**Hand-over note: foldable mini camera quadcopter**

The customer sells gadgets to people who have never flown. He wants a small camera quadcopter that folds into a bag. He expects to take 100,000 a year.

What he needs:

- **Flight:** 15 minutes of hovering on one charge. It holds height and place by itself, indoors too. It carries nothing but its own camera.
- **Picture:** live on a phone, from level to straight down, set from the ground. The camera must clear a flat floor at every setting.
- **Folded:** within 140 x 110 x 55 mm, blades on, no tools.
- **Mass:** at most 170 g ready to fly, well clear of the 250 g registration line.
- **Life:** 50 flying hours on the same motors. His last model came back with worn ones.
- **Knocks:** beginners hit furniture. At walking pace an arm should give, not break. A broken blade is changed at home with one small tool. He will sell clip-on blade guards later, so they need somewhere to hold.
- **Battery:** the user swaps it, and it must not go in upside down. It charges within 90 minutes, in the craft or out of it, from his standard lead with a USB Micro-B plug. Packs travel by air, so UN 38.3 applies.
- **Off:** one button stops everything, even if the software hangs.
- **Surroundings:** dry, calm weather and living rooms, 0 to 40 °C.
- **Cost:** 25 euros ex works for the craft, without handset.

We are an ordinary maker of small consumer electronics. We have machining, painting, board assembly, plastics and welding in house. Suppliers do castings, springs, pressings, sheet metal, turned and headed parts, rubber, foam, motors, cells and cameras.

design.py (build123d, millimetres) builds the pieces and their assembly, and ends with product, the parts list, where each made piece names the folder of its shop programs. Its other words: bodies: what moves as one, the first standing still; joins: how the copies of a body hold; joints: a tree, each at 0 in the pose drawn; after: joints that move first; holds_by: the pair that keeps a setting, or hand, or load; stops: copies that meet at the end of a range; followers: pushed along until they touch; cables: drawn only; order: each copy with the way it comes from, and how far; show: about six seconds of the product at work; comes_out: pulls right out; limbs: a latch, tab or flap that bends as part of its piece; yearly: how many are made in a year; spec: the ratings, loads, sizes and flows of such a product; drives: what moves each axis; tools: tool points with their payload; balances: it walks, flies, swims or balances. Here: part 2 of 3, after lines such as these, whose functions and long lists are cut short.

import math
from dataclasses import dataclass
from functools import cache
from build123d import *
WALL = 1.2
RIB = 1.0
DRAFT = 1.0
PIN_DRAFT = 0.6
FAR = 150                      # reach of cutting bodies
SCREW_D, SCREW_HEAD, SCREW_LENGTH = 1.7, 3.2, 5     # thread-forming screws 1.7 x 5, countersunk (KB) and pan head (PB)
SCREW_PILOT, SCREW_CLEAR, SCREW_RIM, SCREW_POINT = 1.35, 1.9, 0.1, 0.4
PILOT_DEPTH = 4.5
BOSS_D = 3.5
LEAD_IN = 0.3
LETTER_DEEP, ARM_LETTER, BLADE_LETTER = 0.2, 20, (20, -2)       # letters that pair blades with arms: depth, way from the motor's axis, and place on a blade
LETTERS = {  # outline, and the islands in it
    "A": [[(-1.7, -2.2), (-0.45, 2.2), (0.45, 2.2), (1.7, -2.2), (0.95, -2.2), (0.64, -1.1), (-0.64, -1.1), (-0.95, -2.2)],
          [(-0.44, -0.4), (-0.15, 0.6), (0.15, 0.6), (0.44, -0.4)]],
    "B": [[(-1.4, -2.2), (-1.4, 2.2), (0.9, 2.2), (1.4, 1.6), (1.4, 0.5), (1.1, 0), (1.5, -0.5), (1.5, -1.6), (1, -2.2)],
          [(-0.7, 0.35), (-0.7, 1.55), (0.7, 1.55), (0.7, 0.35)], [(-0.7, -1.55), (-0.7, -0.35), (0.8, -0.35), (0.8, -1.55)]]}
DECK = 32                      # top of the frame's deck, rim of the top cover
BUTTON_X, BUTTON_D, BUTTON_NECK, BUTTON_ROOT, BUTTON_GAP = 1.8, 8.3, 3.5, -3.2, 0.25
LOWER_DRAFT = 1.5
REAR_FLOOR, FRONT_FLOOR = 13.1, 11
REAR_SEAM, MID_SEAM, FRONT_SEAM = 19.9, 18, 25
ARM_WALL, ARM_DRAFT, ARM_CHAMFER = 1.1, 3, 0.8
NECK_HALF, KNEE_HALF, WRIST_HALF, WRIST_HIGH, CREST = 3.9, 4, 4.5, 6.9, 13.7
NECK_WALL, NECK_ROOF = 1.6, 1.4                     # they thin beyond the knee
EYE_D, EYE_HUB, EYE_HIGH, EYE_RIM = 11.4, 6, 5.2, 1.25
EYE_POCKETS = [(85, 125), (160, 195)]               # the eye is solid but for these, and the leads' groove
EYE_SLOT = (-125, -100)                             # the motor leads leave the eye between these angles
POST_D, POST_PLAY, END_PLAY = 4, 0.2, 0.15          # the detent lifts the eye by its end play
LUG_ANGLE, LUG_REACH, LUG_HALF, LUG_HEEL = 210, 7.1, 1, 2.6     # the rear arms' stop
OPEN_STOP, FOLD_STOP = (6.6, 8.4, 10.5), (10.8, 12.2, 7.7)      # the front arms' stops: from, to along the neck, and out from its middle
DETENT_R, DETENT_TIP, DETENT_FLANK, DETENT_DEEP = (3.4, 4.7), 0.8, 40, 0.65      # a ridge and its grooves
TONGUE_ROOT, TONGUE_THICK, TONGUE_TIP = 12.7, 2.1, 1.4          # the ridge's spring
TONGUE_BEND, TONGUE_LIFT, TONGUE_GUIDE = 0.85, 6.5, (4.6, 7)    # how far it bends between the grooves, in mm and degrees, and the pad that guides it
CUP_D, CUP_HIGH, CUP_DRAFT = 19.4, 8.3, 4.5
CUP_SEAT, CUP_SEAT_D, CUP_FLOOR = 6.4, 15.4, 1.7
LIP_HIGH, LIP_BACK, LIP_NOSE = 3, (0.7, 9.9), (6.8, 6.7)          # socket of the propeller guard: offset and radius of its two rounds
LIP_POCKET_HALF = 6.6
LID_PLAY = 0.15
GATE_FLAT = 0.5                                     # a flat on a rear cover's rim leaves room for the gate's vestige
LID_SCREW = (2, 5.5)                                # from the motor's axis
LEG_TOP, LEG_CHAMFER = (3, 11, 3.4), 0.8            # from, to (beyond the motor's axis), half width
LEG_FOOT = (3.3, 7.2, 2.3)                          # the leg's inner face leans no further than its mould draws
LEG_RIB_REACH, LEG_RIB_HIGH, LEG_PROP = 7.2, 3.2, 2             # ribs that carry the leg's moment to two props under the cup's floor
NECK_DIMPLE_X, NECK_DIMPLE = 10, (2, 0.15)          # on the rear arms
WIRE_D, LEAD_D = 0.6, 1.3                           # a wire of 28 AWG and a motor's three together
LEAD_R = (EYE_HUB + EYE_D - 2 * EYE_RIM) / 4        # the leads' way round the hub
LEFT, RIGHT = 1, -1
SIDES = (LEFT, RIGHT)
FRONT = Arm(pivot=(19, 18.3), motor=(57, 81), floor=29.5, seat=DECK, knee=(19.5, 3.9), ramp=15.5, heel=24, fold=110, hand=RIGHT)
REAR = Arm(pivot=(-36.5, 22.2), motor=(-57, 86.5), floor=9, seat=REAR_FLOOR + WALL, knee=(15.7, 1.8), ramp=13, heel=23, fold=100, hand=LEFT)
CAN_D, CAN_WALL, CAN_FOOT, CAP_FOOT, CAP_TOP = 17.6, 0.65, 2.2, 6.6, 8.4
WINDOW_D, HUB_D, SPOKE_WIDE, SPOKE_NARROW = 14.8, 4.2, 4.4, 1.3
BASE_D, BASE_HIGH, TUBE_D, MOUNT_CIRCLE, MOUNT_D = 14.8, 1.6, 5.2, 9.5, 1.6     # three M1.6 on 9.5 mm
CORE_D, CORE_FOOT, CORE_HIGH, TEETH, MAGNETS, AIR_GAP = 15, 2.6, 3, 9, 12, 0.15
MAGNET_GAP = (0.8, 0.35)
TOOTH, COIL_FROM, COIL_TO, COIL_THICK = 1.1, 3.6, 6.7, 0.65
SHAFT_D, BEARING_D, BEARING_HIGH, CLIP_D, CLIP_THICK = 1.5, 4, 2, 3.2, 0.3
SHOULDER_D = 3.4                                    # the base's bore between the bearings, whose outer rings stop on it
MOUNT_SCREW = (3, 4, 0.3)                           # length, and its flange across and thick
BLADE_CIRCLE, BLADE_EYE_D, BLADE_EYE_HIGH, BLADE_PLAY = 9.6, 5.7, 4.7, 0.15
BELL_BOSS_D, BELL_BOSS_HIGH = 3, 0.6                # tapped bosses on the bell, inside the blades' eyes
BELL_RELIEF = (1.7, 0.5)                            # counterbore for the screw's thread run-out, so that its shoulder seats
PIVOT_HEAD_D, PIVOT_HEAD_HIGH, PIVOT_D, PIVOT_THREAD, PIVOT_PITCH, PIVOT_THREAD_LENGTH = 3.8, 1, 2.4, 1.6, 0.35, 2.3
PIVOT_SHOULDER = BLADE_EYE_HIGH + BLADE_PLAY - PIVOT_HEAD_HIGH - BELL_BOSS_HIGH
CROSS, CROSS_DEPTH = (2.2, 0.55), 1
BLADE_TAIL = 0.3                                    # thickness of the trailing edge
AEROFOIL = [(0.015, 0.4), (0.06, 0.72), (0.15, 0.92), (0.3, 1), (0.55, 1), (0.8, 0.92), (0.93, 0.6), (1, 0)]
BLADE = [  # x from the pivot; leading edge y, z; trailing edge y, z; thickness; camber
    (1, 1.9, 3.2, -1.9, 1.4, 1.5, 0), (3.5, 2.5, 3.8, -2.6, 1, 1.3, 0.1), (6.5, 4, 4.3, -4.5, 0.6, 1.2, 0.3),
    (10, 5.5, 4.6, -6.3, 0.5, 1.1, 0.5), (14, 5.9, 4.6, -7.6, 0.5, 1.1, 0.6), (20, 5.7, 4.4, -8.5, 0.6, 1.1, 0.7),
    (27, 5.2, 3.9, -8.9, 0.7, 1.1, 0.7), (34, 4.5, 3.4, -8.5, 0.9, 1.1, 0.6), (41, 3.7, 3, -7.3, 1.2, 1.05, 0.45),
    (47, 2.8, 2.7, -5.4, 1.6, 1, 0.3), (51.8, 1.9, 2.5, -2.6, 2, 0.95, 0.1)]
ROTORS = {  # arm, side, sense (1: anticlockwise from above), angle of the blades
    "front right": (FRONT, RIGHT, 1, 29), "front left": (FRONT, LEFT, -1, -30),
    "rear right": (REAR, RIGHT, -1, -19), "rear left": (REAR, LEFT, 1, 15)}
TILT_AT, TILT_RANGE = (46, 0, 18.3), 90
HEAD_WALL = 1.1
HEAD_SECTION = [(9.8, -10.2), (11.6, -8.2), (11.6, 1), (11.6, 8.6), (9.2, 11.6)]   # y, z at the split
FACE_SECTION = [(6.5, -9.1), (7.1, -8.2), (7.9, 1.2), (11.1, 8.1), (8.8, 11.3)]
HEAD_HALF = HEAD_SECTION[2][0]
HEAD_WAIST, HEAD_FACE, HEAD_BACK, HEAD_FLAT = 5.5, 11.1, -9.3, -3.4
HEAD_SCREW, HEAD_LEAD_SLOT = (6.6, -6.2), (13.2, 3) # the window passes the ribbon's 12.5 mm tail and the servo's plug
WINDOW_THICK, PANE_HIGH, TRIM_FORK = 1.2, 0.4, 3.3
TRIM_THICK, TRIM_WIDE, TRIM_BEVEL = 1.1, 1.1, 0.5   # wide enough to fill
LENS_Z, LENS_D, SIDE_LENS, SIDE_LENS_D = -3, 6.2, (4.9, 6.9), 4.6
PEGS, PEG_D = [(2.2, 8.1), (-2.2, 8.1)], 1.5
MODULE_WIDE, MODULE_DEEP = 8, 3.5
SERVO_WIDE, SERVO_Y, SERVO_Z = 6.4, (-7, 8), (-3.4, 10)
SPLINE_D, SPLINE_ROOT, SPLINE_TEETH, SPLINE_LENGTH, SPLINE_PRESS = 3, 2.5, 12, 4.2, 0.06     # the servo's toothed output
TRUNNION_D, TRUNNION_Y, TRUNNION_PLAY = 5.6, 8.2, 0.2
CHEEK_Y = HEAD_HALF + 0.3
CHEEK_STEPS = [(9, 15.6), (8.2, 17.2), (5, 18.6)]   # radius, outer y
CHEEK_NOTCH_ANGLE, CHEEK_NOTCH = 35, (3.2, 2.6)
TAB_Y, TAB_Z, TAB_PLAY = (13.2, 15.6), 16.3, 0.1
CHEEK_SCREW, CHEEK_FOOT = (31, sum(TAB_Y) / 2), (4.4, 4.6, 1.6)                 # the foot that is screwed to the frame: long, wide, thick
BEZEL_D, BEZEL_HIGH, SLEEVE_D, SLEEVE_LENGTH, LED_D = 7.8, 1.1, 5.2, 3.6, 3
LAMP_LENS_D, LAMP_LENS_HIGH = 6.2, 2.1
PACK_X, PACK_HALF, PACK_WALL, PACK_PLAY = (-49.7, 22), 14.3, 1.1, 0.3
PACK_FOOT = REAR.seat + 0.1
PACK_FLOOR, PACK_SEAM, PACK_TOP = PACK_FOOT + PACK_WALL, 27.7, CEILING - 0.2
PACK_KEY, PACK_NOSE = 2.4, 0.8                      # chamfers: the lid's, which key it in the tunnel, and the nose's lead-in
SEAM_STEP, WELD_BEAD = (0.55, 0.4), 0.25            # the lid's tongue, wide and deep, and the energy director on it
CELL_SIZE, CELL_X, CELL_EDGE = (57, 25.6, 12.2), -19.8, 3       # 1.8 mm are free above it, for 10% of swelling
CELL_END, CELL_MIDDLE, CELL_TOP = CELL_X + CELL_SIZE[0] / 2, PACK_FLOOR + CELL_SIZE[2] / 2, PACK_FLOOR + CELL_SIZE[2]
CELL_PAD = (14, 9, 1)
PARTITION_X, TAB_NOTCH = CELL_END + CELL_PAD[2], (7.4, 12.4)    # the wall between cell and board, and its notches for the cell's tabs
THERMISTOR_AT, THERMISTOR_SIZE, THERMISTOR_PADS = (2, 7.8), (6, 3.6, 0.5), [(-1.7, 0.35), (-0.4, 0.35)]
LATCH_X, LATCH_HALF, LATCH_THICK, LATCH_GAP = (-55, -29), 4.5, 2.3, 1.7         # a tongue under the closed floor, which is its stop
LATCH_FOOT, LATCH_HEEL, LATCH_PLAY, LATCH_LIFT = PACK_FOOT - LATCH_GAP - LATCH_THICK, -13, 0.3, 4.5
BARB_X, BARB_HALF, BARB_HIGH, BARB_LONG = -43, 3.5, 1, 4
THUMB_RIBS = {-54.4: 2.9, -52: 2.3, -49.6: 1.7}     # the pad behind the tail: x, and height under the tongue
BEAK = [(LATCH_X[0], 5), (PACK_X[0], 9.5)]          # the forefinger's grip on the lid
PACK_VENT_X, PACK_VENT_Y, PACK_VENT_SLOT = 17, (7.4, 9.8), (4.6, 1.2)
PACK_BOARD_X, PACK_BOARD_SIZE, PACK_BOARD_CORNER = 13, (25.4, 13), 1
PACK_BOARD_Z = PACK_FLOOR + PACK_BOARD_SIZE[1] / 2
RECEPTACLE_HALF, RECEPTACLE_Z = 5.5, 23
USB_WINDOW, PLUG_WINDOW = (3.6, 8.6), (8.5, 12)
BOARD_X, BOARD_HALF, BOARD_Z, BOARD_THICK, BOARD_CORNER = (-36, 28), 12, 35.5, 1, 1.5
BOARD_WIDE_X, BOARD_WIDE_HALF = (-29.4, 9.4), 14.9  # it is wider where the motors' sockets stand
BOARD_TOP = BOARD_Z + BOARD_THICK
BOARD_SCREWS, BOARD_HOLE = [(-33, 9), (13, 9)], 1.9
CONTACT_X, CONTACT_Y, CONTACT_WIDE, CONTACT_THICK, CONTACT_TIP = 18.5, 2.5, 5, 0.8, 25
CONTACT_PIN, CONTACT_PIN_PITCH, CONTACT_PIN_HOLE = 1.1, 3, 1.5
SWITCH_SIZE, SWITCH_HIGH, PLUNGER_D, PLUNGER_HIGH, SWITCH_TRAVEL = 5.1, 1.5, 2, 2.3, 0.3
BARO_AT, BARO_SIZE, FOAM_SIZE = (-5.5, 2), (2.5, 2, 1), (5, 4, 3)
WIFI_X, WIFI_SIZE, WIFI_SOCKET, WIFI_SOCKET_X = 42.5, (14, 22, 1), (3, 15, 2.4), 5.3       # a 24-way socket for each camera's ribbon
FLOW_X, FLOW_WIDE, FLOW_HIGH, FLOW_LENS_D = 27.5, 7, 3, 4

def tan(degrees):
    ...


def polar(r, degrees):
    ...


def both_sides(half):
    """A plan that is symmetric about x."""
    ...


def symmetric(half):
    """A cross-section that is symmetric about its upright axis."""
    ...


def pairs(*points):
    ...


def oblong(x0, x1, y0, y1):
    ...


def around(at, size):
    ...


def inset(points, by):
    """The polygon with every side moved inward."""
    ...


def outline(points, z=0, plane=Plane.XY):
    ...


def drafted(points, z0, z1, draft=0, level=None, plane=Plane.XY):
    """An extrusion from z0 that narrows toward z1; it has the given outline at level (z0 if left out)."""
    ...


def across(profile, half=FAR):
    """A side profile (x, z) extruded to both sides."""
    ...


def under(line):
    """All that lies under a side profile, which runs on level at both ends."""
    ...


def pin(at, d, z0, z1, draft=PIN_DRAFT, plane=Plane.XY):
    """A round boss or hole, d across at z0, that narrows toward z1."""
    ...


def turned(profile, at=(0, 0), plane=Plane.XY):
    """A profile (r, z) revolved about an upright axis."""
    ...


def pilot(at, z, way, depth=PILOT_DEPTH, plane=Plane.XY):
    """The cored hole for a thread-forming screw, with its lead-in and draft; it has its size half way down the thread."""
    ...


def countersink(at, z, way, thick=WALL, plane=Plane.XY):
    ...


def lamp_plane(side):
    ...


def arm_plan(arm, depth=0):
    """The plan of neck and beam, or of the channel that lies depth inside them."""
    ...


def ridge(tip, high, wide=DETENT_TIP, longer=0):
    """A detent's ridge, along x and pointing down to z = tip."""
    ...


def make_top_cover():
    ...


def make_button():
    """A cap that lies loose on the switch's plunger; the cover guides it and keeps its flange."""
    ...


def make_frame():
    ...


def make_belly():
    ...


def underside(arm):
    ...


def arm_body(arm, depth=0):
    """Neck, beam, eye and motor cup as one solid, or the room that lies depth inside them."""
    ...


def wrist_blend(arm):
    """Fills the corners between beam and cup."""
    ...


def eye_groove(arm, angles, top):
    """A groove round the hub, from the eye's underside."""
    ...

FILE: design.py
@cache
def arm_shape(arm):
    end, neck_top = arm.length, arm.under + EYE_HIGH
    with BuildPart() as fittings:
        for x, y in arm.screws:                              # bosses, tied to the nearer wall
            add(pin((x, y), BOSS_D, WALL, CREST, -PIN_DRAFT))
            add(drafted(oblong(x - RIB / 2, x + RIB / 2, y, y + math.copysign(KNEE_HALF, y)), WALL + 0.3, CREST, -PIN_DRAFT))
        v = arm.middle(TONGUE_ROOT)                          # the detent's tongue bends from this rib
        add(drafted(oblong(TONGUE_ROOT, TONGUE_ROOT + RIB, v, v + KNEE_HALF), arm.under + TONGUE_THICK, neck_top))
        add(arm_body(arm, ARM_WALL / 2), mode=Mode.INTERSECT)
    with BuildPart() as part:
        with BuildSketch() as lip:                           # the lip takes a propeller guard
            tangent = math.degrees(math.acos((LIP_BACK[1] - LIP_NOSE[1]) / (LIP_NOSE[0] - LIP_BACK[0])))
            corners = []
            for offset_x, r in (LIP_BACK, LIP_NOSE):
                with Locations((end + offset_x, 0)):
                    Circle(r)
                x, y = polar(r, tangent)
                corners.append((end + offset_x + x, y))
            Polygon(*both_sides(corners), align=None)
        extrude(amount=LIP_HIGH)
        with BuildSketch(Plane.XY.offset(ARM_WALL)):
            add(offset(lip.sketch, -RIB, mode=Mode.PRIVATE))
            with Locations((end, 0)):
                Rectangle(CUP_D * 2, 2 * LIP_POCKET_HALF, align=(Align.MIN, Align.CENTER), mode=Mode.INTERSECT)
                Rectangle(CUP_D * 2, RIB, mode=Mode.SUBTRACT)
        extrude(amount=LIP_HIGH, mode=Mode.SUBTRACT)
        add(arm_body(arm))
        add(wrist_blend(arm))
        if arm == FRONT:                                     # an upright pad, so that the open stop bears on the neck's roof
            flank = drafted(inset(arm_plan(arm), arm.under * tan(ARM_DRAFT)), arm.under, neck_top, PIN_DRAFT)
            add(flank & drafted(oblong(OPEN_STOP[0] - 0.3, OPEN_STOP[1] + 0.3, NECK_HALF - RIB, FAR), 0, CREST, PIN_DRAFT).rotate(Axis.Z, arm.neck_angle))
        else:
            lug = [(EYE_D / 2 - 1, -LUG_HEEL), (LUG_REACH, -LUG_HALF), (LUG_REACH, LUG_HALF), (EYE_D / 2 - 1, LUG_HALF)]
            add(drafted(lug, arm.under, neck_top - 0.2, PIN_DRAFT).rotate(Axis.Z, LUG_ANGLE))
            add(pin((NECK_DIMPLE_X, arm.middle(NECK_DIMPLE_X)), NECK_DIMPLE[0], neck_top, neck_top - NECK_DIMPLE[1], 45), mode=Mode.SUBTRACT)
        add([under(underside(arm)), arm_body(arm, ARM_WALL)], mode=Mode.SUBTRACT)
        add(fittings.part)
        add([eye_groove(arm, angles, neck_top - NECK_ROOF) for angles in (*EYE_POCKETS, (EYE_SLOT[0], -15))], mode=Mode.SUBTRACT)
        add(pin((0, 0), EYE_HUB, arm.under, neck_top - ARM_WALL, -PIN_DRAFT))
        r = (POST_D + POST_PLAY) / 2
        add(turned([(0, arm.under), (r + LEAD_IN / 2, arm.under), (r, arm.under + LEAD_IN), (r - 0.05, neck_top - LEAD_IN), (r + LEAD_IN / 2, neck_top), (0, neck_top)]), mode=Mode.SUBTRACT)
        with BuildSketch(Plane.XY.offset(neck_top)):         # the leads come out of the eye here
            SlotArc(Edge.make_circle(LEAD_R, start_angle=EYE_SLOT[0], end_angle=EYE_SLOT[1]), LEAD_D + 0.05)
        extrude(amount=-NECK_ROOF, mode=Mode.SUBTRACT)
        for k, at in enumerate(arm.screws):
            add(pilot(at, WALL, 1, PILOT_DEPTH if k else CREST - 4.5), mode=Mode.SUBTRACT)
        add(pin((end, 0), CUP_SEAT_D, CUP_SEAT, CUP_HIGH, -DRAFT), mode=Mode.SUBTRACT)
        with BuildSketch(Plane.XY.offset(CUP_SEAT)):         # the motor's screws, clip and leads
            with Locations((end, 0)):
                Circle(CLIP_D / 2 + 0.6)
                with PolarLocations(MOUNT_CIRCLE / 2, 3):
                    Circle(MOUNT_D / 2 + 0.1)
            with Locations((end - 5.5, 0)):
                RectangleRounded(4, 2.6, 0.6)
        extrude(amount=-CUP_FLOOR, mode=Mode.SUBTRACT)
    return part.part


def leg(arm, depth=0):
    def section(sizes, z):
        x0, x1, half = arm.length + sizes[0], arm.length + sizes[1], sizes[2]
        if depth:
            return outline(inset(oblong(x0, x1, -half, half), depth + 0.1), z)
        c = LEG_CHAMFER
        return outline(both_sides([(x0, half - c), (x0 + c, half), (x1 - c, half), (x1, half - c)]), z)
    return Solid.make_loft([section(LEG_FOOT, depth - arm.floor), section(LEG_TOP, WALL * depth / RIB)], ruled=True)


def arm_cover_shape(arm):
    """Closes the channel. Its inner end is the detent's tongue, moulded so that it presses its ridge into the groove."""
    line, proud, top = underside(arm), END_PLAY + TONGUE_BEND, arm.under + TONGUE_THICK
    guide = [(x, arm.middle(x) + y) for x, y in oblong(*TONGUE_GUIDE, 0, NECK_HALF - NECK_WALL - 0.1)]
    with BuildPart() as part:
        add(drafted(inset(arm_plan(arm, ARM_WALL), LID_PLAY), 0, top, ARM_DRAFT))
        add(drafted(guide, 0, top, ARM_DRAFT, level=1))
        add(pin((arm.length, 0), CUP_D - 2 * (ARM_WALL + LID_PLAY), 0, WALL, CUP_DRAFT))
        back = [(DETENT_R[0], arm.under + TONGUE_TIP), (TONGUE_ROOT - 2, top), (arm.ramp + 0.6, top), (arm.heel + 0.3, TONGUE_THICK - 0.2), (arm.heel + 2, WALL)]
        add(under(back), mode=Mode.INTERSECT)
        add([under(line), pin((0, 0), EYE_HUB + 0.5, 0, CREST, 0)], mode=Mode.SUBTRACT)
        add(ridge(arm.under - proud, proud).rotate(Axis.Z, arm.neck_angle))
        if arm == FRONT:
            x0, x1, bore = arm.length - LEG_RIB_REACH, arm.length + LEG_RIB_REACH, LEG_TOP[2] - RIB - 0.1
            for side in SIDES:
                add(drafted(oblong(x0, x1, side * bore, side * (bore + WALL)), WALL, LEG_RIB_HIGH, PIN_DRAFT))
                add(drafted(oblong(x0, x0 + LEG_PROP, side * bore, side * (bore + WALL)), WALL, CUP_SEAT - CUP_FLOOR, PIN_DRAFT))
            add(drafted(around((arm.length + LID_SCREW[0], 0), (WALL, 2 * bore + WALL)), WALL, LEG_RIB_HIGH, PIN_DRAFT))
            add(leg(arm))
            add(leg(arm, RIB), mode=Mode.SUBTRACT)
        else:
            rim = arm.length + CUP_D / 2 - ARM_WALL - LID_PLAY
            add(drafted(oblong(rim - GATE_FLAT, FAR, -CUP_D / 2, CUP_D / 2), 0, WALL, -CUP_DRAFT), mode=Mode.SUBTRACT)
        add([countersink(at, 0, 1) for at in arm.screws], mode=Mode.SUBTRACT)
    return part.part


def mirrored(shape):
    with BuildPart() as part:
        add(shape)
        mirror(about=Plane.XZ, mode=Mode.REPLACE)
    return part.part


def lettered(shape, letter, x, y):
    """A piece with its letter sunk into its upper face: A on the piece as it is drawn, B on its mirror image."""
    body, place = (shape, Pos(x, y)) if letter == "A" else (mirrored(shape), Pos(x, -y))
    place = place * Rot(0, 0, -90)
    outside, *islands = LETTERS[letter]
    with BuildPart() as stamp:
        add(place * drafted(outside, 0, CREST + 1))
        add([place * drafted(island, -1, CREST + 2) for island in islands], mode=Mode.SUBTRACT)
        add(Pos(0, 0, -LETTER_DEEP) * body, mode=Mode.SUBTRACT)
    with BuildPart() as part:
        add(body)
        add(stamp.part, mode=Mode.SUBTRACT)
    return part.part


def make_front_right_arm():
    return lettered(arm_shape(FRONT), "A", *FRONT.letter)


def make_front_left_arm():
    return lettered(arm_shape(FRONT), "B", *FRONT.letter)


def make_rear_left_arm():
    return lettered(arm_shape(REAR), "A", *REAR.letter)


def make_rear_right_arm():
    return lettered(arm_shape(REAR), "B", *REAR.letter)


@cache
def make_front_right_arm_cover():
    return arm_cover_shape(FRONT)


def make_front_left_arm_cover():
    return mirrored(make_front_right_arm_cover())


@cache
def make_rear_left_arm_cover():
    return arm_cover_shape(REAR)


def make_rear_right_arm_cover():
    return mirrored(make_rear_left_arm_cover())


# ================================================================ blades
def camber_line(row, along):
    """The point of a section's middle line that lies so far along the chord from the nose."""
    x, lead_y, lead_z, trail_y, trail_z, _, camber = row
    lead, trail = Vector(x, lead_y, lead_z), Vector(x, trail_y, trail_z)
    return lead + (trail - lead) * along + Vector(1, 0, 0).cross(lead - trail).normalized() * (4 * camber * along * (1 - along))


def blade_section(row):
    """A cambered aerofoil with a round nose and a thin tail."""
    def skin(up):
        return [camber_line(row, along) + Vector(0, 0, up * (share * row[5] + (along > 0.3) * (1 - share) * BLADE_TAIL) / 2) for along, share in AEROFOIL]
    back, face, spacing = skin(1), skin(-1), [math.sqrt(along) for along, _ in AEROFOIL]
    curve = Edge.make_spline([*back[::-1], camber_line(row, 0), *face], parameters=[*(1 - s for s in spacing[::-1]), 1, *(1 + s for s in spacing)])
    return Wire([curve, Edge.make_line(face[-1], back[-1])])


@cache
def blade_shape():
    seat = BLADE_EYE_HIGH - PIVOT_HEAD_HIGH
    with BuildPart() as part:
        add(Solid.make_loft([blade_section(row) for row in BLADE]))
        Cylinder(BLADE_EYE_D / 2, BLADE_EYE_HIGH, align=(Align.CENTER, Align.CENTER, Align.MIN))
        bore, recess, socket, deep = PIVOT_D / 2 + 0.1, PIVOT_HEAD_D / 2 + 0.1, BELL_BOSS_D / 2 + 0.2, BELL_BOSS_HIGH + 0.2
        add(turned([(0, 0), (socket, 0), (socket, deep), (bore, deep), (bore, seat - 0.2), (bore + 0.2, seat), (recess, seat), (recess, BLADE_EYE_HIGH), (0, BLADE_EYE_HIGH)]), mode=Mode.SUBTRACT)
    return part.part


def make_blade_a():
    """Turns anticlockwise."""
    return lettered(blade_shape(), "A", *BLADE_LETTER)


def make_blade_b():
    """Turns clockwise."""
    return lettered(blade_shape(), "B", *BLADE_LETTER)


def cross_recess(reach, wide):
    corner = [(reach / 2, -wide / 2), (reach / 2, wide / 2), (wide / 2, wide / 2)]
    return [tuple(Vector(p).rotate(Axis.Z, 90 * k))[:2] for k in range(4) for p in corner]


def blade_screw_profile():
    top, head, shoulder, thread = PIVOT_SHOULDER + PIVOT_HEAD_HIGH, PIVOT_HEAD_D / 2, PIVOT_D / 2, PIVOT_THREAD / 2
    return [(0, -PIVOT_THREAD_LENGTH), (thread - 0.25, -PIVOT_THREAD_LENGTH), (thread, 0.25 - PIVOT_THREAD_LENGTH), (thread, 0), (shoulder, 0),
            (shoulder, PIVOT_SHOULDER - 0.15), (shoulder + 0.15, PIVOT_SHOULDER), (head, PIVOT_SHOULDER), (head, top - 0.3), (head - 0.4, top), (0, top)]


def make_blade_screw():
    """The shoulder seats on the bell's boss, so that the blade stays free."""
    top = PIVOT_SHOULDER + PIVOT_HEAD_HIGH
    with BuildPart() as part:
        add(turned(blade_screw_profile()))
        add(drafted(cross_recess(*CROSS), top, top - CROSS_DEPTH), mode=Mode.SUBTRACT)
    return part.part


# ================================================================ motor (bought), origin under its base
def ring(outer, inner, z0, z1):
    return turned(oblong(inner / 2, outer / 2, z0, z1))


def make_motor_base():
    with BuildPart() as part:
        with BuildSketch():
            Circle(BASE_D / 2)
            with PolarLocations(MOUNT_CIRCLE / 2, 3):
                Circle(MOUNT_D / 2, mode=Mode.SUBTRACT)
            with PolarLocations(BASE_D / 2 - 1, 3, start_angle=60):
                Rectangle(6, 3.4, mode=Mode.SUBTRACT)
        extrude(amount=BASE_HIGH)
        add(pin((0, 0), TUBE_D, BASE_HIGH, CORE_FOOT + CORE_HIGH, 0))
        Hole(BEARING_D / 2)
        add(ring(BEARING_D, SHOULDER_D, BEARING_HIGH, CORE_FOOT + CORE_HIGH - BEARING_HIGH))
    return part.part


def make_motor_core():
    with BuildPart() as part:
        with BuildSketch(Plane.XY.offset(CORE_FOOT)):
            Circle(CORE_D / 2)
            Circle(COIL_TO + 0.25, mode=Mode.SUBTRACT)
            with PolarLocations(CORE_D / 2, TEETH, start_angle=180 / TEETH):
                Rectangle(3, 1.2, mode=Mode.SUBTRACT)
            with PolarLocations(CORE_D / 4, TEETH):
                Rectangle(CORE_D / 2 - 0.6, TOOTH)
            Circle(COIL_FROM - 0.3)
            Circle(TUBE_D / 2, mode=Mode.SUBTRACT)
        extrude(amount=CORE_HIGH)
    return part.part


def make_motor_winding():
    with BuildPart() as coil:
        with BuildSketch(Plane.YZ.offset(COIL_FROM)), Locations((0, CORE_FOOT + CORE_HIGH / 2)):
            RectangleRounded(TOOTH + 2 * COIL_THICK, CORE_HIGH + 2 * COIL_THICK, COIL_THICK)
            Rectangle(TOOTH, CORE_HIGH, mode=Mode.SUBTRACT)
        extrude(amount=COIL_TO - COIL_FROM)
    with BuildPart() as part:
        with PolarLocations(0, TEETH):
            add(coil.part)
        add(ring(2 * COIL_FROM + 1, 2 * COIL_FROM - 1, CORE_FOOT + CORE_HIGH + 0.1, CORE_FOOT + CORE_HIGH + 0.5))
    return part.part


def make_motor_bearing():
    with BuildPart() as part:
        add(ring(BEARING_D, SHAFT_D, 0, BEARING_HIGH))
    return part.part


def make_motor_bell():
    r, seam = CAN_D / 2, CAP_TOP - 1.3
    with BuildPart() as part:
        add(turned([(SHAFT_D / 2, CAP_TOP), (r - 0.5, CAP_TOP), (r, CAP_TOP - 0.4), (r, seam + 0.1), (r - 0.1, seam), (r, seam - 0.1), (r, CAN_FOOT), (r - CAN_WALL, CAN_FOOT),
                    (r - CAN_WALL, CAP_FOOT), (1.3, CAP_FOOT), (1.3, CORE_FOOT + CORE_HIGH), (SHAFT_D / 2, CORE_FOOT + CORE_HIGH)]))
        with BuildSketch(Plane.XY.offset(CAP_FOOT)):
            Circle(WINDOW_D / 2)
            Circle(HUB_D / 2, mode=Mode.SUBTRACT)
            Rectangle(CAN_D, SPOKE_WIDE - 1, mode=Mode.SUBTRACT)
            Rectangle(SPOKE_NARROW, CAN_D, mode=Mode.SUBTRACT)
            with PolarLocations(BLADE_CIRCLE / 2, 2):
                Circle(SPOKE_WIDE / 2, mode=Mode.SUBTRACT)
        extrude(amount=CAP_TOP - CAP_FOOT, mode=Mode.SUBTRACT)
        for x in (BLADE_CIRCLE / 2, -BLADE_CIRCLE / 2):
            add(pin((x, 0), BELL_BOSS_D, CAP_TOP, CAP_TOP + BELL_BOSS_HIGH, 0))
            add(pin((x, 0), PIVOT_THREAD, CAP_FOOT, CAP_TOP + BELL_BOSS_HIGH, 0), mode=Mode.SUBTRACT)
            add(pin((x, 0), BELL_RELIEF[0], CAP_TOP + BELL_BOSS_HIGH - BELL_RELIEF[1], CAP_TOP + BELL_BOSS_HIGH, 0), mode=Mode.SUBTRACT)
    return part.part


def make_motor_magnets():
    with BuildPart() as part:
        with BuildSketch(Plane.XY.offset(CORE_FOOT - 0.2)):
            Circle(CAN_D / 2 - CAN_WALL)
            Circle(CORE_D / 2 + AIR_GAP, mode=Mode.SUBTRACT)
            with PolarLocations(CORE_D / 2 + AIR_GAP, MAGNETS):
                Rectangle(2 * MAGNET_GAP[1], MAGNET_GAP[0], mode=Mode.SUBTRACT)
        extrude(amount=CORE_HIGH + 0.4)
    return part.part


def make_motor_shaft():
    """With its retaining clip."""
    r = SHAFT_D / 2
    with BuildPart() as part:
        add(turned([(0, -0.9), (r, -0.9), (r, -0.05 - CLIP_THICK), (CLIP_D / 2, -0.05 - CLIP_THICK), (CLIP_D / 2, -0.05), (r, -0.05), (r, CAP_TOP), (0, CAP_TOP)]))
    return part.part


# ================================================================ camera head
SIDEWAYS = Plane.YZ                                          # sections across the head: y, z, and x as their height
ON_AXIS = Plane((0, 0, 0), x_dir=(1, 0, 0), z_dir=(0, 1, 0))  # rounds about the tilt axis: x, -z, and y as their height


@cache
def head_front_body(depth=0):
    split_line = inset(symmetric(HEAD_SECTION), depth)
    face = inset(symmetric(FACE_SECTION), min(depth, 1))
    stations = [(split_line, 0), (inset(split_line, HEAD_WAIST * tan(LOWER_DRAFT)), HEAD_WAIST), (face, HEAD_FACE - depth)]
    return Solid.make_loft([outline(points, x, SIDEWAYS) for points, x in stations], ruled=True)


@cache
def head_back_body(depth=0):
    top, bottom, back = HEAD_SECTION[-1][1] - depth + 0.05, HEAD_SECTION[0][1] + depth, HEAD_BACK + depth
    with BuildPart() as part:
        with BuildSketch(Plane.XZ):
            with BuildLine():
                Polyline((0, bottom), (0, top), (HEAD_FLAT, top))
                ThreePointArc((HEAD_FLAT, top), (back + 1.3, top / 2), (back, 0))
                ThreePointArc((back, 0), (0.7 * back, 0.7 * bottom), (0, bottom))
            make_face()
        extrude(amount=HEAD_HALF + 1, both=True)
        add(drafted(inset(symmetric(HEAD_SECTION), depth), 0, HEAD_BACK - 1, LOWER_DRAFT, plane=SIDEWAYS), mode=Mode.INTERSECT)
    return part.part


def head_fittings(way, reach):
    """Ribs that cradle servo and camera, in the half that lies toward way."""
    rib_y = MODULE_WIDE / 2 + 0.15
    with BuildPart() as part:
        for side in SIDES:
            add(drafted(oblong(side * rib_y, side * (rib_y + RIB), -FAR / 10, FAR / 10), way, reach, -PIN_DRAFT, plane=SIDEWAYS))
        add(drafted(oblong(-FAR / 10, FAR / 10, 5, 5 + RIB), way, reach, -PIN_DRAFT, plane=SIDEWAYS))
    return part.part


def servo_box(play=0):
    """The two halves of the head clamp it between their ribs, so its play is only across."""
    return drafted(inset(oblong(*SERVO_Y, *SERVO_Z), -play), -SERVO_WIDE / 2, SERVO_WIDE / 2, plane=SIDEWAYS)


def trunnion_holes(more=0):
    return [pin((0, 0), TRUNNION_D + TRUNNION_PLAY + more, side * (TRUNNION_Y - 0.5), side * (HEAD_HALF + 1), 0, ON_AXIS) for side in SIDES]


def head_screws():
    return [(side * HEAD_SCREW[0], HEAD_SCREW[1]) for side in SIDES]


def make_camera_front():
    wall_x = HEAD_FACE - HEAD_WALL
    with BuildPart() as fittings:
        add(head_fittings(1, HEAD_FACE))
        add([pin(at, BOSS_D, 0, HEAD_FACE, -PIN_DRAFT, SIDEWAYS) for at in head_screws()])
        add(head_front_body(HEAD_WALL / 2), mode=Mode.INTERSECT)
        add(servo_box(0.05), mode=Mode.SUBTRACT)
    with BuildPart() as part:
        add(head_front_body())
        add(head_front_body(HEAD_WALL), mode=Mode.SUBTRACT)
        add(fittings.part)
        add(trunnion_holes(), mode=Mode.SUBTRACT)
        add([pilot(at, 0, 1, plane=SIDEWAYS) for at in head_screws()], mode=Mode.SUBTRACT)
        with BuildSketch(SIDEWAYS.offset(wall_x)):
            with Locations((0, LENS_Z)):
                Circle(LENS_D / 2 + 0.05)
            with Locations(*PEGS):
                Circle(PEG_D / 2 + 0.05)
        extrude(amount=HEAD_WALL, mode=Mode.SUBTRACT)
    return part.part


def head_well(at, more=0):
    return pin(at, SCREW_HEAD + 0.3 + 2 * more, more - WALL, HEAD_BACK - 1, -DRAFT, SIDEWAYS)


def head_window():
    """The leads leave here, through the wall and the ribs."""
    return drafted(around((0, 0), HEAD_LEAD_SLOT), 0, HEAD_BACK - 1, PIN_DRAFT, level=HEAD_BACK, plane=SIDEWAYS)


def make_camera_back():
    with BuildPart() as fittings:
        add(head_fittings(-1, HEAD_BACK))
        add([pin(at, SCREW_HEAD + 0.3 + 2 * RIB, 0, HEAD_BACK, -DRAFT, SIDEWAYS) for at in head_screws()])
        add(head_back_body(HEAD_WALL / 2), mode=Mode.INTERSECT)
        add(servo_box(0.05), mode=Mode.SUBTRACT)
    with BuildPart() as part:
        add(head_back_body())
        add(head_back_body(HEAD_WALL), mode=Mode.SUBTRACT)
        add(fittings.part)
        add(trunnion_holes(), mode=Mode.SUBTRACT)
        for at in head_screws():
            add([head_well(at), countersink(at, -WALL, 1, plane=SIDEWAYS)], mode=Mode.SUBTRACT)
        add(head_window(), mode=Mode.SUBTRACT)
    return part.part


def panes(play=0):
    """The three openings of the fascia."""
    foot, _, waist, corner, top = FACE_SECTION
    low = (FACE_SECTION[1][0] - 0.1, foot[1])
    rim = inset(symmetric([low, waist, corner, top]), TRIM_WIDE / 2)
    fork, crown = (0, TRIM_FORK), (0, rim[3][1])
    shapes = [[rim[0], rim[1], fork, rim[6], rim[7]], [rim[1], rim[2], rim[3], crown, fork], [fork, crown, rim[4], rim[5], rim[6]]]
    return [inset(shape, TRIM_WIDE / 2 + play) for shape in shapes]


def face_outline():
    return symmetric([(FACE_SECTION[1][0] - 0.1, FACE_SECTION[0][1]), *FACE_SECTION[2:]])


def make_camera_window():
    front = HEAD_FACE + WINDOW_THICK
    with BuildPart() as part:
        add(drafted(face_outline(), HEAD_FACE, front, plane=SIDEWAYS))
        add([drafted(shape, front, front + PANE_HIGH, plane=SIDEWAYS) for shape in panes(0.05)])
        add([pin(at, PEG_D, HEAD_FACE, HEAD_FACE - RIB, 0, SIDEWAYS) for at in PEGS])
        for side in SIDES:                                   # the two upper lenses are mock ones
            r, top = SIDE_LENS_D / 2, front + PANE_HIGH
            add(turned([(0, top), (r, top), (r - 0.3, top - 0.35), (r - 0.9, top - 0.35), (r - 1.3, top - 0.1), (0, top - 0.05)], (side * SIDE_LENS[0], SIDE_LENS[1]), SIDEWAYS), mode=Mode.SUBTRACT)
        add(pin((0, LENS_Z), LENS_D + 0.1, HEAD_FACE, front + PANE_HIGH, 0, SIDEWAYS), mode=Mode.SUBTRACT)
    return part.part


def make_camera_trim():
    back = HEAD_FACE + WINDOW_THICK
    with BuildPart() as part:
        add(drafted(face_outline(), back, back + TRIM_THICK - TRIM_BEVEL, plane=SIDEWAYS))
        add(drafted(face_outline(), back + TRIM_THICK - TRIM_BEVEL, back + TRIM_THICK, 45, plane=SIDEWAYS))
        add([drafted(shape, back, back + TRIM_THICK, plane=SIDEWAYS) for shape in panes()], mode=Mode.SUBTRACT)
    return part.part


def make_camera_module():
    wall_x, front, r = HEAD_FACE - HEAD_WALL, HEAD_FACE + WINDOW_THICK + PANE_HIGH, LENS_D / 2
    with BuildPart() as part:
        add(drafted(around((0, LENS_Z), (MODULE_WIDE,) * 2), wall_x - MODULE_DEEP, wall_x, plane=SIDEWAYS))
        add(turned([(0, wall_x), (r, wall_x), (r, front), (r - 0.7, front), (1.1, front - 0.6), (0.9, front - 0.6), (0, front - 0.35)], (0, LENS_Z), SIDEWAYS))
    return part.part


def make_servo_case():
    with BuildPart() as part:
        add(servo_box())
        add(pin((0, 0), SPLINE_D, SERVO_Y[0], SERVO_Y[0] + 3, 0, ON_AXIS), mode=Mode.SUBTRACT)
    return part.part


def spline(y0, y1, press=0):
    """The servo's toothed output, or the tighter socket for it."""
    tooth = [(SPLINE_ROOT, -0.38), (SPLINE_D, -0.12), (SPLINE_D, 0.12), (SPLINE_ROOT, 0.38)]
    corners = [polar(d / 2, 360 * (k + turn) / SPLINE_TEETH) for k in range(SPLINE_TEETH) for d, turn in tooth]
    return drafted(inset(corners, press / 2), y0, y1, plane=ON_AXIS)


def make_servo_output():
    with BuildPart() as part:
        add(pin((0, 0), SPLINE_D, SERVO_Y[0] + 3, SERVO_Y[0] - 1, 0, ON_AXIS))
        add(spline(SERVO_Y[0] - 1, SERVO_Y[0] - SPLINE_LENGTH))
    return part.part


def cheek_drum(depth=0):
    steps, y = [(0, CHEEK_Y - depth)], CHEEK_Y - depth
    for r, outer in CHEEK_STEPS:
        edge = 0 if depth else 0.3
        steps += [(r - depth, y), (r - depth - 0.1, outer - depth - edge)] + [(r - 0.1 - edge, outer)] * (not depth)
        y = outer - depth
    return turned([*steps, (0, y)], plane=ON_AXIS)


def cheek_shape(keyed):
    """The left cheek. Its tab passes a notch of the belly and lies against the frame, to which its foot is screwed."""
    x, _, z = TILT_AT
    low, high, (long, wide, thick) = TAB_Z - z, FRONT_SEAM - z, CHEEK_FOOT
    screw, heel = (CHEEK_SCREW[0] - x, CHEEK_SCREW[1]), CHEEK_SCREW[0] - x + long / 2
    with BuildPart() as part:
        add(cheek_drum())
        add(drafted(oblong(heel, -3, -low, -high), *TAB_Y, plane=ON_AXIS))
        add(drafted(around(screw, (long, wide)), high - thick, high))
        add(cheek_drum(RIB), mode=Mode.SUBTRACT)
        top, r, bore = CHEEK_STEPS[-1][1] - RIB, TRUNNION_D / 2, TRUNNION_Y + 3.4
        add(turned([(0, TRUNNION_Y), (r - 0.05 - LEAD_IN, TRUNNION_Y), (r - 0.05, TRUNNION_Y + LEAD_IN), (r + 0.05, top), (0, top)], plane=ON_AXIS))
        add(spline(TRUNNION_Y, bore, SPLINE_PRESS) if keyed else pin((0, 0), SPLINE_D, TRUNNION_Y, bore, PIN_DRAFT, ON_AXIS), mode=Mode.SUBTRACT)
        add(pin((0, 0), SPLINE_D + 0.2, TRUNNION_Y, TRUNNION_Y + 0.4, 45, ON_AXIS), mode=Mode.SUBTRACT)
        add(pin((0, 0), SPLINE_ROOT - 0.3, bore, top, PIN_DRAFT, ON_AXIS), mode=Mode.SUBTRACT)
        add([cheek_notch(), countersink(screw, high - thick, 1, thick)], mode=Mode.SUBTRACT)
    return part.part


def cheek_notch(more=0):
    r = CHEEK_STEPS[0][0]
    notch = inset(around((r - 0.6, 0), (2.4, CHEEK_NOTCH[0])), -more)
    return drafted(notch, CHEEK_Y - 1, CHEEK_Y + CHEEK_NOTCH[1] + more, 8, level=CHEEK_Y, plane=ON_AXIS).rotate(Axis.Y, -CHEEK_NOTCH_ANGLE)


def make_left_cheek():
    return cheek_shape(keyed=False)


def make_right_cheek():
    return mirrored(cheek_shape(keyed=True))


# ================================================================ lamps, origin on the nose's face
def make_lamp_bezel():
    bore = LED_D / 2 + 0.05
    with BuildPart() as part:
        add(turned([(bore, -SLEEVE_LENGTH), (SLEEVE_D / 2 - LEAD_IN, -SLEEVE_LENGTH), (SLEEVE_D / 2 - 0.04, LEAD_IN - SLEEVE_LENGTH), (SLEEVE_D / 2, 0), (BEZEL_D / 2, 0),
                    (BEZEL_D / 2, BEZEL_HIGH - 0.3), (BEZEL_D / 2 - 0.3, BEZEL_HIGH), (bore + 0.05, BEZEL_HIGH)]))
    return part.part


def make_lamp_lens():
    r, spigot = LAMP_LENS_D / 2, LED_D / 2 + 0.05
    with BuildPart() as part:
        with BuildSketch(Plane.XZ):
            with BuildLine():
                Polyline((0, BEZEL_HIGH + LAMP_LENS_HIGH), (0, BEZEL_HIGH), (0.9, BEZEL_HIGH - 0.3), (spigot, BEZEL_HIGH - 0.3), (spigot, BEZEL_HIGH), (r, BEZEL_HIGH), (r, BEZEL_HIGH + 0.6))
                TangentArc((0, BEZEL_HIGH + LAMP_LENS_HIGH), (r, BEZEL_HIGH + 0.6), tangent=(1, 0))
            make_face()
        revolve(axis=Axis.Z)
    return part.part


def make_led():
    with BuildPart() as part:
        Cylinder(1.9, 1, align=(Align.CENTER, Align.CENTER, Align.MIN))
        add(pin((0, 0), LED_D, 1, 3.7, 0))
        with Locations((0, 0, 3.7)):
            Sphere(LED_D / 2 - 0.01)
        with Locations((1.25, 0, 0), (-1.25, 0, 0)):
            Box(0.5, 0.5, 4, align=(Align.CENTER, Align.CENTER, Align.MAX))
    return part.part


# ================================================================ battery pack
def pack_plan(depth=0):
    x0, x1 = PACK_X
    return inset(both_sides([(x0, PACK_HALF), (x1 - PACK_NOSE - 0.4, PACK_HALF), (x1, PACK_HALF - PACK_NOSE - 0.4)]), depth)


def pack_side():
    """The pack seen from the side, with its nose's chamfers."""
    x = PACK_X[1]
    return across([(-FAR, PACK_FOOT), (x - PACK_NOSE, PACK_FOOT), (x + 1, PACK_FOOT + PACK_NOSE + 1), (x + 1, PACK_TOP - PACK_NOSE - 1), (x - PACK_NOSE, PACK_TOP), (-FAR, PACK_TOP)])


def pack_room(depth):
    return drafted(pack_plan(depth), PACK_SEAM + 1, PACK_FOOT + depth, PIN_DRAFT, level=PACK_SEAM)


def receptacle_box(play=0):
    return drafted(oblong(PACK_BOARD_X + BOARD_THICK, PACK_X[1] + 10 * play, -RECEPTACLE_HALF - play, RECEPTACLE_HALF + play), RECEPTACLE_Z - play, PACK_TOP + 10 * play, -PIN_DRAFT * bool(play))


def pack_vents(z):
    """They cool the board's compartment; the cell's stays shut."""
    with BuildSketch(Plane.XY.offset(z)) as sketch, Locations(*pairs(*((PACK_VENT_X, y) for y in PACK_VENT_Y))):
        SlotOverall(*PACK_VENT_SLOT)
    return sketch.sketch


def latch_gap():
    """The room above the tongue; it opens toward the tail."""
    (tip, root), top, heel = LATCH_X, PACK_FOOT - LATCH_GAP, PACK_X[0] + PACK_WALL
    fall = lambda x: (root - x) * tan(PIN_DRAFT)
    return across([(root, top), (root, PACK_FOOT - fall(heel)), (heel, PACK_FOOT), (tip - 20, PACK_FOOT + 0.3), (tip - 20, top - fall(tip - 20))], LATCH_HALF + 0.1)


def make_battery_case():
    tip, root = LATCH_X
    with BuildPart() as ribs:
        add(drafted(oblong(PARTITION_X, PARTITION_X + PACK_WALL + 0.1, -PACK_HALF, PACK_HALF), PACK_FLOOR - 0.5, PACK_SEAM - SEAM_STEP[1], PIN_DRAFT, level=PACK_FLOOR))
        for side in SIDES:
            for x, high in ((PACK_BOARD_X - PACK_WALL - 0.05, -1.3), (PACK_BOARD_X + BOARD_THICK + 0.05, 3)):     # the board slides in between these
                add(drafted(oblong(x, x + PACK_WALL, side * (PACK_BOARD_SIZE[0] / 2 - 0.5), side * PACK_HALF), PACK_FLOOR - 0.5, PACK_BOARD_Z + high, PIN_DRAFT))
            add(drafted(oblong(PARTITION_X - 1, PARTITION_X + 2, side * TAB_NOTCH[0], side * TAB_NOTCH[1]), CELL_MIDDLE - 1, PACK_TOP, -PIN_DRAFT), mode=Mode.SUBTRACT)
        add(pack_room(PACK_WALL / 2), mode=Mode.INTERSECT)
    with BuildPart() as latch:
        add(drafted(oblong(tip, LATCH_HEEL, -LATCH_HALF, LATCH_HALF), PACK_FOOT, LATCH_FOOT, DRAFT))
        add([under([(root + 2, LATCH_FOOT), (LATCH_HEEL, PACK_FOOT)]), latch_gap()], mode=Mode.SUBTRACT)
        for side in SIDES:                                   # three ribs spread its root over the floor
            add(drafted(oblong(root + 2, LATCH_HEEL, side * 0.6, side * (LATCH_HALF - WALL)), LATCH_FOOT - 1, PACK_FOOT, DRAFT, level=PACK_FOOT), mode=Mode.SUBTRACT)
        add(across([(BARB_X, LATCH_FOOT), (BARB_X, LATCH_FOOT - BARB_HIGH), (BARB_X + 0.8, LATCH_FOOT - BARB_HIGH), (BARB_X + BARB_LONG, LATCH_FOOT)], BARB_HALF))
        for x, high in THUMB_RIBS.items():
            add(drafted(around((x, 0), (PACK_WALL - 0.1, 2 * LATCH_HALF - 0.3)), LATCH_FOOT, LATCH_FOOT - high, PIN_DRAFT))
    with BuildPart() as part:
        add(drafted(pack_plan(), PACK_SEAM, PACK_FOOT, PIN_DRAFT))
        add(pack_side(), mode=Mode.INTERSECT)
        add([pack_room(PACK_WALL), receptacle_box(0.05), drafted(pack_plan(PACK_WALL - SEAM_STEP[0] - 0.05), PACK_SEAM - SEAM_STEP[1], PACK_SEAM)], mode=Mode.SUBTRACT)
        add([ribs.part, latch.part])
        with BuildSketch(Plane.XY.offset(PACK_FOOT)), Locations((PACK_BOARD_X + BOARD_THICK - 0.3, 0)):     # the charging socket's window
            Rectangle(*USB_WINDOW, align=(Align.MIN, Align.CENTER))
        extrude(amount=PACK_WALL, mode=Mode.SUBTRACT)
        extrude(pack_vents(PACK_FOOT), amount=PACK_WALL, mode=Mode.SUBTRACT)
    return part.part


def lid_body(depth=0):
    section = symmetric([(PACK_HALF + 1, PACK_SEAM - 3), (PACK_HALF + 1, PACK_TOP - PACK_KEY - 1), (PACK_HALF - PACK_KEY, PACK_TOP)])
    return drafted(inset(section, depth), -FAR, FAR, plane=SIDEWAYS) & drafted(pack_plan(depth), PACK_SEAM - 3, PACK_TOP)

def make_battery_lid():
    """Drawn as it is moulded: the bead under its tongue melts when the horn presses the lid home."""
    (wide, deep), roof_z = SEAM_STEP, PACK_TOP - PACK_WALL
    with BuildPart() as tongue:
        add(drafted(pack_plan(PACK_WALL - wide), PACK_SEAM - deep, PACK_SEAM))
        add(drafted(pack_plan(PACK_WALL - wide + 0.05), PACK_SEAM - deep, PACK_SEAM - deep - WELD_BEAD, 35))
        add(drafted(pack_plan(PACK_WALL), PACK_SEAM - deep, PACK_SEAM - deep - WELD_BEAD, -35), mode=Mode.SUBTRACT)
    with BuildPart() as part:
        add(lid_body())
        add(pack_side(), mode=Mode.INTERSECT)
        split(bisect_by=Plane.XY.offset(PACK_SEAM), keep=Keep.TOP)
        add(tongue.part)
        add(lid_body(PACK_WALL) - under([(0, PACK_SEAM - deep)]), mode=Mode.SUBTRACT)
        add(drafted(both_sides(BEAK), PACK_TOP, roof_z - 0.5))
        for x in (BEAK[0][0] + 1, BEAK[0][0] + 3):           # grooves for the finger
            add(drafted(around((x, 0), (1, 2 * BEAK[0][1] - 1)), PACK_TOP, PACK_TOP - 0.4, 20), mode=Mode.SUBTRACT)
        x = PARTITION_X + PACK_WALL + 0.05                   # a rib backs the partition's top; two more brace it and keep the board down
        add(drafted(oblong(x, x + PACK_WALL, -TAB_NOTCH[0], TAB_NOTCH[0]), roof_z, PACK_SEAM - deep - 1, PIN_DRAFT))
        for side in SIDES:
            top = PACK_BOARD_Z + PACK_BOARD_SIZE[1] / 2 + 0.1
            brace = [(x + 0.5, roof_z), (x + 0.5, PACK_SEAM - deep - 0.9), (PACK_BOARD_X - 0.2, PACK_SEAM - deep - 0.9), (PACK_BOARD_X - 0.15, top), (PACK_BOARD_X + 1.5, top), (PACK_BOARD_X + 1.5, roof_z)]
            add(across(brace, PACK_WALL / 2).translate((0, side * (TAB_NOTCH[0] - 1), 0)))
        add(receptacle_box(0.05), mode=Mode.SUBTRACT)
        extrude(pack_vents(roof_z), amount=PACK_WALL, mode=Mode.SUBTRACT)
    return part.part


def make_cell():
    with BuildPart() as part:
        with Locations((CELL_X, 0, CELL_MIDDLE)):
            Box(*CELL_SIZE)
        fillet(part.edges().filter_by(Axis.X), CELL_EDGE)
    return part.part


def make_thermistor():
    with BuildPart() as part:
        Box(*THERMISTOR_SIZE, align=(Align.CENTER, Align.CENTER, Align.MIN))
    return part.part


def make_cell_pad():
    """Cushions the pouch against the partition."""
    with BuildPart() as part:
        Box(*CELL_PAD, align=(Align.CENTER, Align.CENTER, Align.MIN))
    return part.part


def make_pack_board():
    with BuildPart() as part:
        with BuildSketch():
            RectangleRounded(*PACK_BOARD_SIZE, PACK_BOARD_CORNER)
        extrude(amount=BOARD_THICK)
    return part.part


def make_receptacle():
    with BuildPart() as part:
        add(receptacle_box())
        add(pack_side(), mode=Mode.INTERSECT)
        for x, y in pairs((CONTACT_X, CONTACT_Y)):
            half = CONTACT_THICK / 2
            slot = both_sides([(x - CONTACT_WIDE / 2 - 0.5, half), (PACK_X[1] - 0.8, half), (PACK_X[1], half + 0.5)])
            add(drafted([(u, v + y) for u, v in slot], CONTACT_TIP - 0.5, PACK_TOP), mode=Mode.SUBTRACT)
    return part.part


# ================================================================ main board and electrics
def contact_outline():
    """The flat blade; its two pins stand on y = 0."""
    half, tip, top = CONTACT_WIDE / 2, CONTACT_TIP - BOARD_Z, BOARD_THICK + 0.8
    inner, outer = (CONTACT_PIN_PITCH - CONTACT_PIN) / 2, (CONTACT_PIN_PITCH + CONTACT_PIN) / 2
    return symmetric([(half - 0.8, tip), (half, tip + 0.8), (half, 0), (outer, 0), (outer, top), (inner, top), (inner, 0)])


def make_battery_contact():
    with BuildPart() as part:
        with BuildSketch() as blank:
            Polygon(*contact_outline(), align=None)
            fillet([v for v in blank.vertices() if v.Y != 0], CONTACT_THICK / 2)
        extrude(amount=CONTACT_THICK)
    return part.part


def contact_pins():
    return [(x + way * CONTACT_PIN_PITCH / 2, y) for x, y in pairs((CONTACT_X, CONTACT_Y)) for way in (1, -1)]


def board_outline():
    """Its corners, each with its radius."""
    (x0, x1), (w0, w1) = BOARD_X, BOARD_WIDE_X
    half = [(x0, BOARD_HALF), (w0, BOARD_HALF), (w0, BOARD_WIDE_HALF), (w1, BOARD_WIDE_HALF), (w1, BOARD_HALF), (x1, BOARD_HALF)]
    return [(x, y, BOARD_CORNER if x in BOARD_X else 1) for x, y in both_sides(half)]


def make_main_board():
    with BuildPart() as part:
        with BuildSketch() as blank:
            Polygon(*(corner[:2] for corner in board_outline()), align=None)
            for x, y, r in board_outline():
                fillet(blank.vertices().sort_by_distance((x, y, 0))[0], r)
            with Locations(*pairs(*BOARD_SCREWS)):
                Circle(BOARD_HOLE / 2, mode=Mode.SUBTRACT)
            with Locations(*contact_pins()):
                Circle(CONTACT_PIN_HOLE / 2, mode=Mode.SUBTRACT)
        extrude(amount=BOARD_THICK)
    return part.part


STANDING = (Align.CENTER, Align.CENTER, Align.MIN)


def make_switch_body():
    with BuildPart() as part:
        Box(SWITCH_SIZE, SWITCH_SIZE, SWITCH_HIGH, align=STANDING)
        add(pin((0, 0), PLUNGER_D + 0.1, SWITCH_HIGH, 0.4, 0), mode=Mode.SUBTRACT)
    return part.part


def make_switch_plunger():
    with BuildPart() as part:
        add(pin((0, 0), PLUNGER_D, 0.4 + SWITCH_TRAVEL, SWITCH_HIGH + PLUNGER_HIGH, 0))
    return part.part


def make_barometer():
    with BuildPart() as part:
        Box(*BARO_SIZE, align=STANDING)
    return part.part


def foam_outline():
    half, sensor = FOAM_SIZE[0] / 2, BARO_SIZE[1] / 2
    return symmetric([(sensor, BARO_SIZE[2]), (sensor, 0), (half, 0), (half, FOAM_SIZE[1])])


def make_barometer_foam():
    """An arch that is stuck to the board; it lies on the sensor's port and keeps draught and light off it."""
    with BuildPart() as part:
        add(drafted(foam_outline(), 0, FOAM_SIZE[2]))
    return part.part


def make_wifi_module():
    with BuildPart() as part:
        Box(*WIFI_SIZE, align=STANDING)
        with Locations((0, 0, WIFI_SIZE[2])):                # screening can, and the two ribbons' sockets
            Box(7, 16, 1.6, align=STANDING)
            with GridLocations(2 * WIFI_SOCKET_X, 0, 2, 1):
                Box(*WIFI_SOCKET, align=STANDING)
    return part.part


def make_flow_camera():
    with BuildPart() as part:
        Box(FLOW_WIDE, FLOW_WIDE, FLOW_HIGH, align=STANDING)
        add(pin((0, 0), FLOW_LENS_D, 0, 0.2 - WALL, 0))
    return part.part


def make_screw():
    head, r = SCREW_HEAD / 2, SCREW_D / 2
    with BuildPart() as part:
        add(turned([(0, 0), (head, 0), (head, -SCREW_RIM), (r, r - head - SCREW_RIM), (r, SCREW_POINT - SCREW_LENGTH), (r - 0.3, -SCREW_LENGTH), (0, -SCREW_LENGTH)]))
        add(drafted(cross_recess(1.7, 0.45), 0, -0.55), mode=Mode.SUBTRACT)
    return part.part


def make_board_screw():
    r = SCREW_D / 2
    with BuildPart() as part:
        add(turned([(0, 1.3), (1, 1.3), (1.6, 0.6), (1.6, 0), (r, 0), (r, SCREW_POINT - SCREW_LENGTH), (r - SCREW_POINT / 2, -SCREW_LENGTH), (0, -SCREW_LENGTH)]))
        add(drafted(cross_recess(1.7, 0.45), 1.3, 0.5), mode=Mode.SUBTRACT)
    return part.part


def make_motor_screw():
    """Its flange spreads the load on the cup's floor."""
    length, flange, thick = MOUNT_SCREW
    r = MOUNT_D / 2
    with BuildPart() as part:
        add(turned([(0, 1.3), (1, 1.3), (1.5, 0.7), (1.5, thick), (flange / 2, thick), (flange / 2, 0), (r, 0), (r, 0.2 - length), (r - 0.1, -length), (0, -length)]))
        add(drafted(cross_recess(1.7, 0.45), 1.3, 0.5), mode=Mode.SUBTRACT)
    return part.part


# ================================================================ places
ARMS = [(arm, side) for arm, side, _, _ in ROTORS.values()]
UPSIDE_DOWN = Rot(180, 0, 0)
HEAD_AT = Pos(*TILT_AT)
STATORS = [arm.place(side) * Pos(arm.length, 0, CUP_SEAT) for arm, side in ARMS]
BELLS = [Pos(arm.motor[0], side * arm.motor[1], arm.floor + CUP_SEAT) * Rot(0, 0, angle) for arm, side, _, angle in ROTORS.values()]
PIVOTS = [bell * Rot(0, 0, turn) * Pos(BLADE_CIRCLE / 2, 0, CAP_TOP) for bell in BELLS for turn in (0, 180)]
SENSES = [sense for _, _, sense, _ in ROTORS.values() for _ in range(2)]
LAMPS = [Location(lamp_plane(side)) for side in SIDES]

if __name__ == "__main__":
    blade_a, blade_b, blade_screw, screw, board_screw, motor_screw = make_blade_a(), make_blade_b(), make_blade_screw(), make_screw(), make_board_screw(), make_motor_screw()
    base, core, winding, bearing = make_motor_base(), make_motor_core(), make_motor_winding(), make_motor_bearing()
    bell, magnets, shaft = make_motor_bell(), make_motor_magnets(), make_motor_shaft()
    bezel, lens, led, contact = make_lamp_bezel(), make_lamp_lens(), make_led(), make_battery_contact()
    assembly = Compound(children=[
        Location() * make_frame(),  # Frame-1
        Location() * make_top_cover(),  # Top cover-1
        Location() * make_belly(),  # Belly-1
        Location() * make_button(),  # Button-1
        FRONT.place(RIGHT) * make_front_right_arm(),  # Front right arm-1
        FRONT.place(LEFT) * make_front_left_arm(),  # Front left arm-1
        REAR.place(RIGHT) * make_rear_right_arm(),  # Rear right arm-1
        REAR.place(LEFT) * make_rear_left_arm(),  # Rear left arm-1
        FRONT.place(RIGHT) * make_front_right_arm_cover(),  # Front right arm cover-1
        FRONT.place(LEFT) * make_front_left_arm_cover(),  # Front left arm cover-1
        REAR.place(RIGHT) * make_rear_right_arm_cover(),  # Rear right arm cover-1
        REAR.place(LEFT) * make_rear_left_arm_cover(),  # Rear left arm cover-1
        *[Pos(*arm.point(side, *at)) * UPSIDE_DOWN * screw for arm, side in ARMS for at in arm.screws],  # Arm screw
        *[at * base for at in STATORS],  # Motor base
        *[at * core for at in STATORS],  # Motor core
        *[at * winding for at in STATORS],  # Motor winding
        *[at * Pos(0, 0, z) * bearing for at in STATORS for z in (0, CORE_FOOT + CORE_HIGH - BEARING_HIGH)],  # Motor bearing
        *[at * bell for at in BELLS],  # Motor bell
        *[at * magnets for at in BELLS],  # Motor magnets
        *[at * shaft for at in BELLS],  # Motor shaft
        *[at * Pos(*polar(MOUNT_CIRCLE / 2, 120 * k), -CUP_FLOOR) * UPSIDE_DOWN * motor_screw for at in STATORS for k in range(3)],  # Motor screw
        *[at * Pos(0, 0, BLADE_PLAY / 2) * blade_a for at, sense in zip(PIVOTS, SENSES) if sense > 0],  # Blade A
        *[at * Pos(0, 0, BLADE_PLAY / 2) * blade_b for at, sense in zip(PIVOTS, SENSES) if sense < 0],  # Blade B
        *[at * Pos(0, 0, BELL_BOSS_HIGH) * blade_screw for at in PIVOTS],  # Blade screw
        HEAD_AT * make_camera_front(),  # Camera front-1
        HEAD_AT * make_camera_back(),  # Camera back-1
        HEAD_AT * make_camera_window(),  # Camera window-1
        HEAD_AT * make_camera_trim(),  # Camera trim-1
        HEAD_AT * make_camera_module(),  # Camera module-1
        HEAD_AT * make_servo_case(),  # Servo case-1
        HEAD_AT * make_servo_output(),  # Servo output-1
        *[HEAD_AT * Pos(-WALL, *at) * Rot(0, -90, 0) * screw for at in head_screws()],  # Camera screw
        HEAD_AT * make_left_cheek(),  # Left cheek-1
        HEAD_AT * make_right_cheek(),  # Right cheek-1
        *[Pos(*at, FRONT_SEAM - CHEEK_FOOT[2]) * UPSIDE_DOWN * screw for at in pairs(CHEEK_SCREW)],  # Cheek screw
        *[at * bezel for at in LAMPS],  # Lamp bezel
        *[at * lens for at in LAMPS],  # Lamp lens
        *[at * Pos(0, 0, -SLEEVE_LENGTH - 1) * led for at in LAMPS],  # LED
        Pos(0, 0, BOARD_Z) * make_main_board(),  # Main board-1
        *[Pos(x, y + CONTACT_THICK / 2, BOARD_Z) * Rot(90, 0, 0) * contact for x, y in pairs((CONTACT_X, CONTACT_Y))],  # Battery contact
        Pos(BUTTON_X, 0, BOARD_TOP) * make_switch_body(),  # Switch body-1
        Pos(BUTTON_X, 0, BOARD_TOP) * make_switch_plunger(),  # Switch plunger-1
        Pos(*BARO_AT, BOARD_TOP) * make_barometer(),  # Barometer-1
        Location(SIDEWAYS.offset(BARO_AT[0] - FOAM_SIZE[2] / 2)) * Pos(BARO_AT[1], BOARD_TOP) * make_barometer_foam(),  # Barometer foam-1
        *[Pos(*at, BOARD_TOP) * board_screw for at in pairs(*BOARD_SCREWS)],  # Board screw
        Pos(WIFI_X, 0, DECK) * make_wifi_module(),  # Video module-1
        Pos(FLOW_X, 0, FRONT_FLOOR + WALL) * make_flow_camera(),  # Flow camera-1
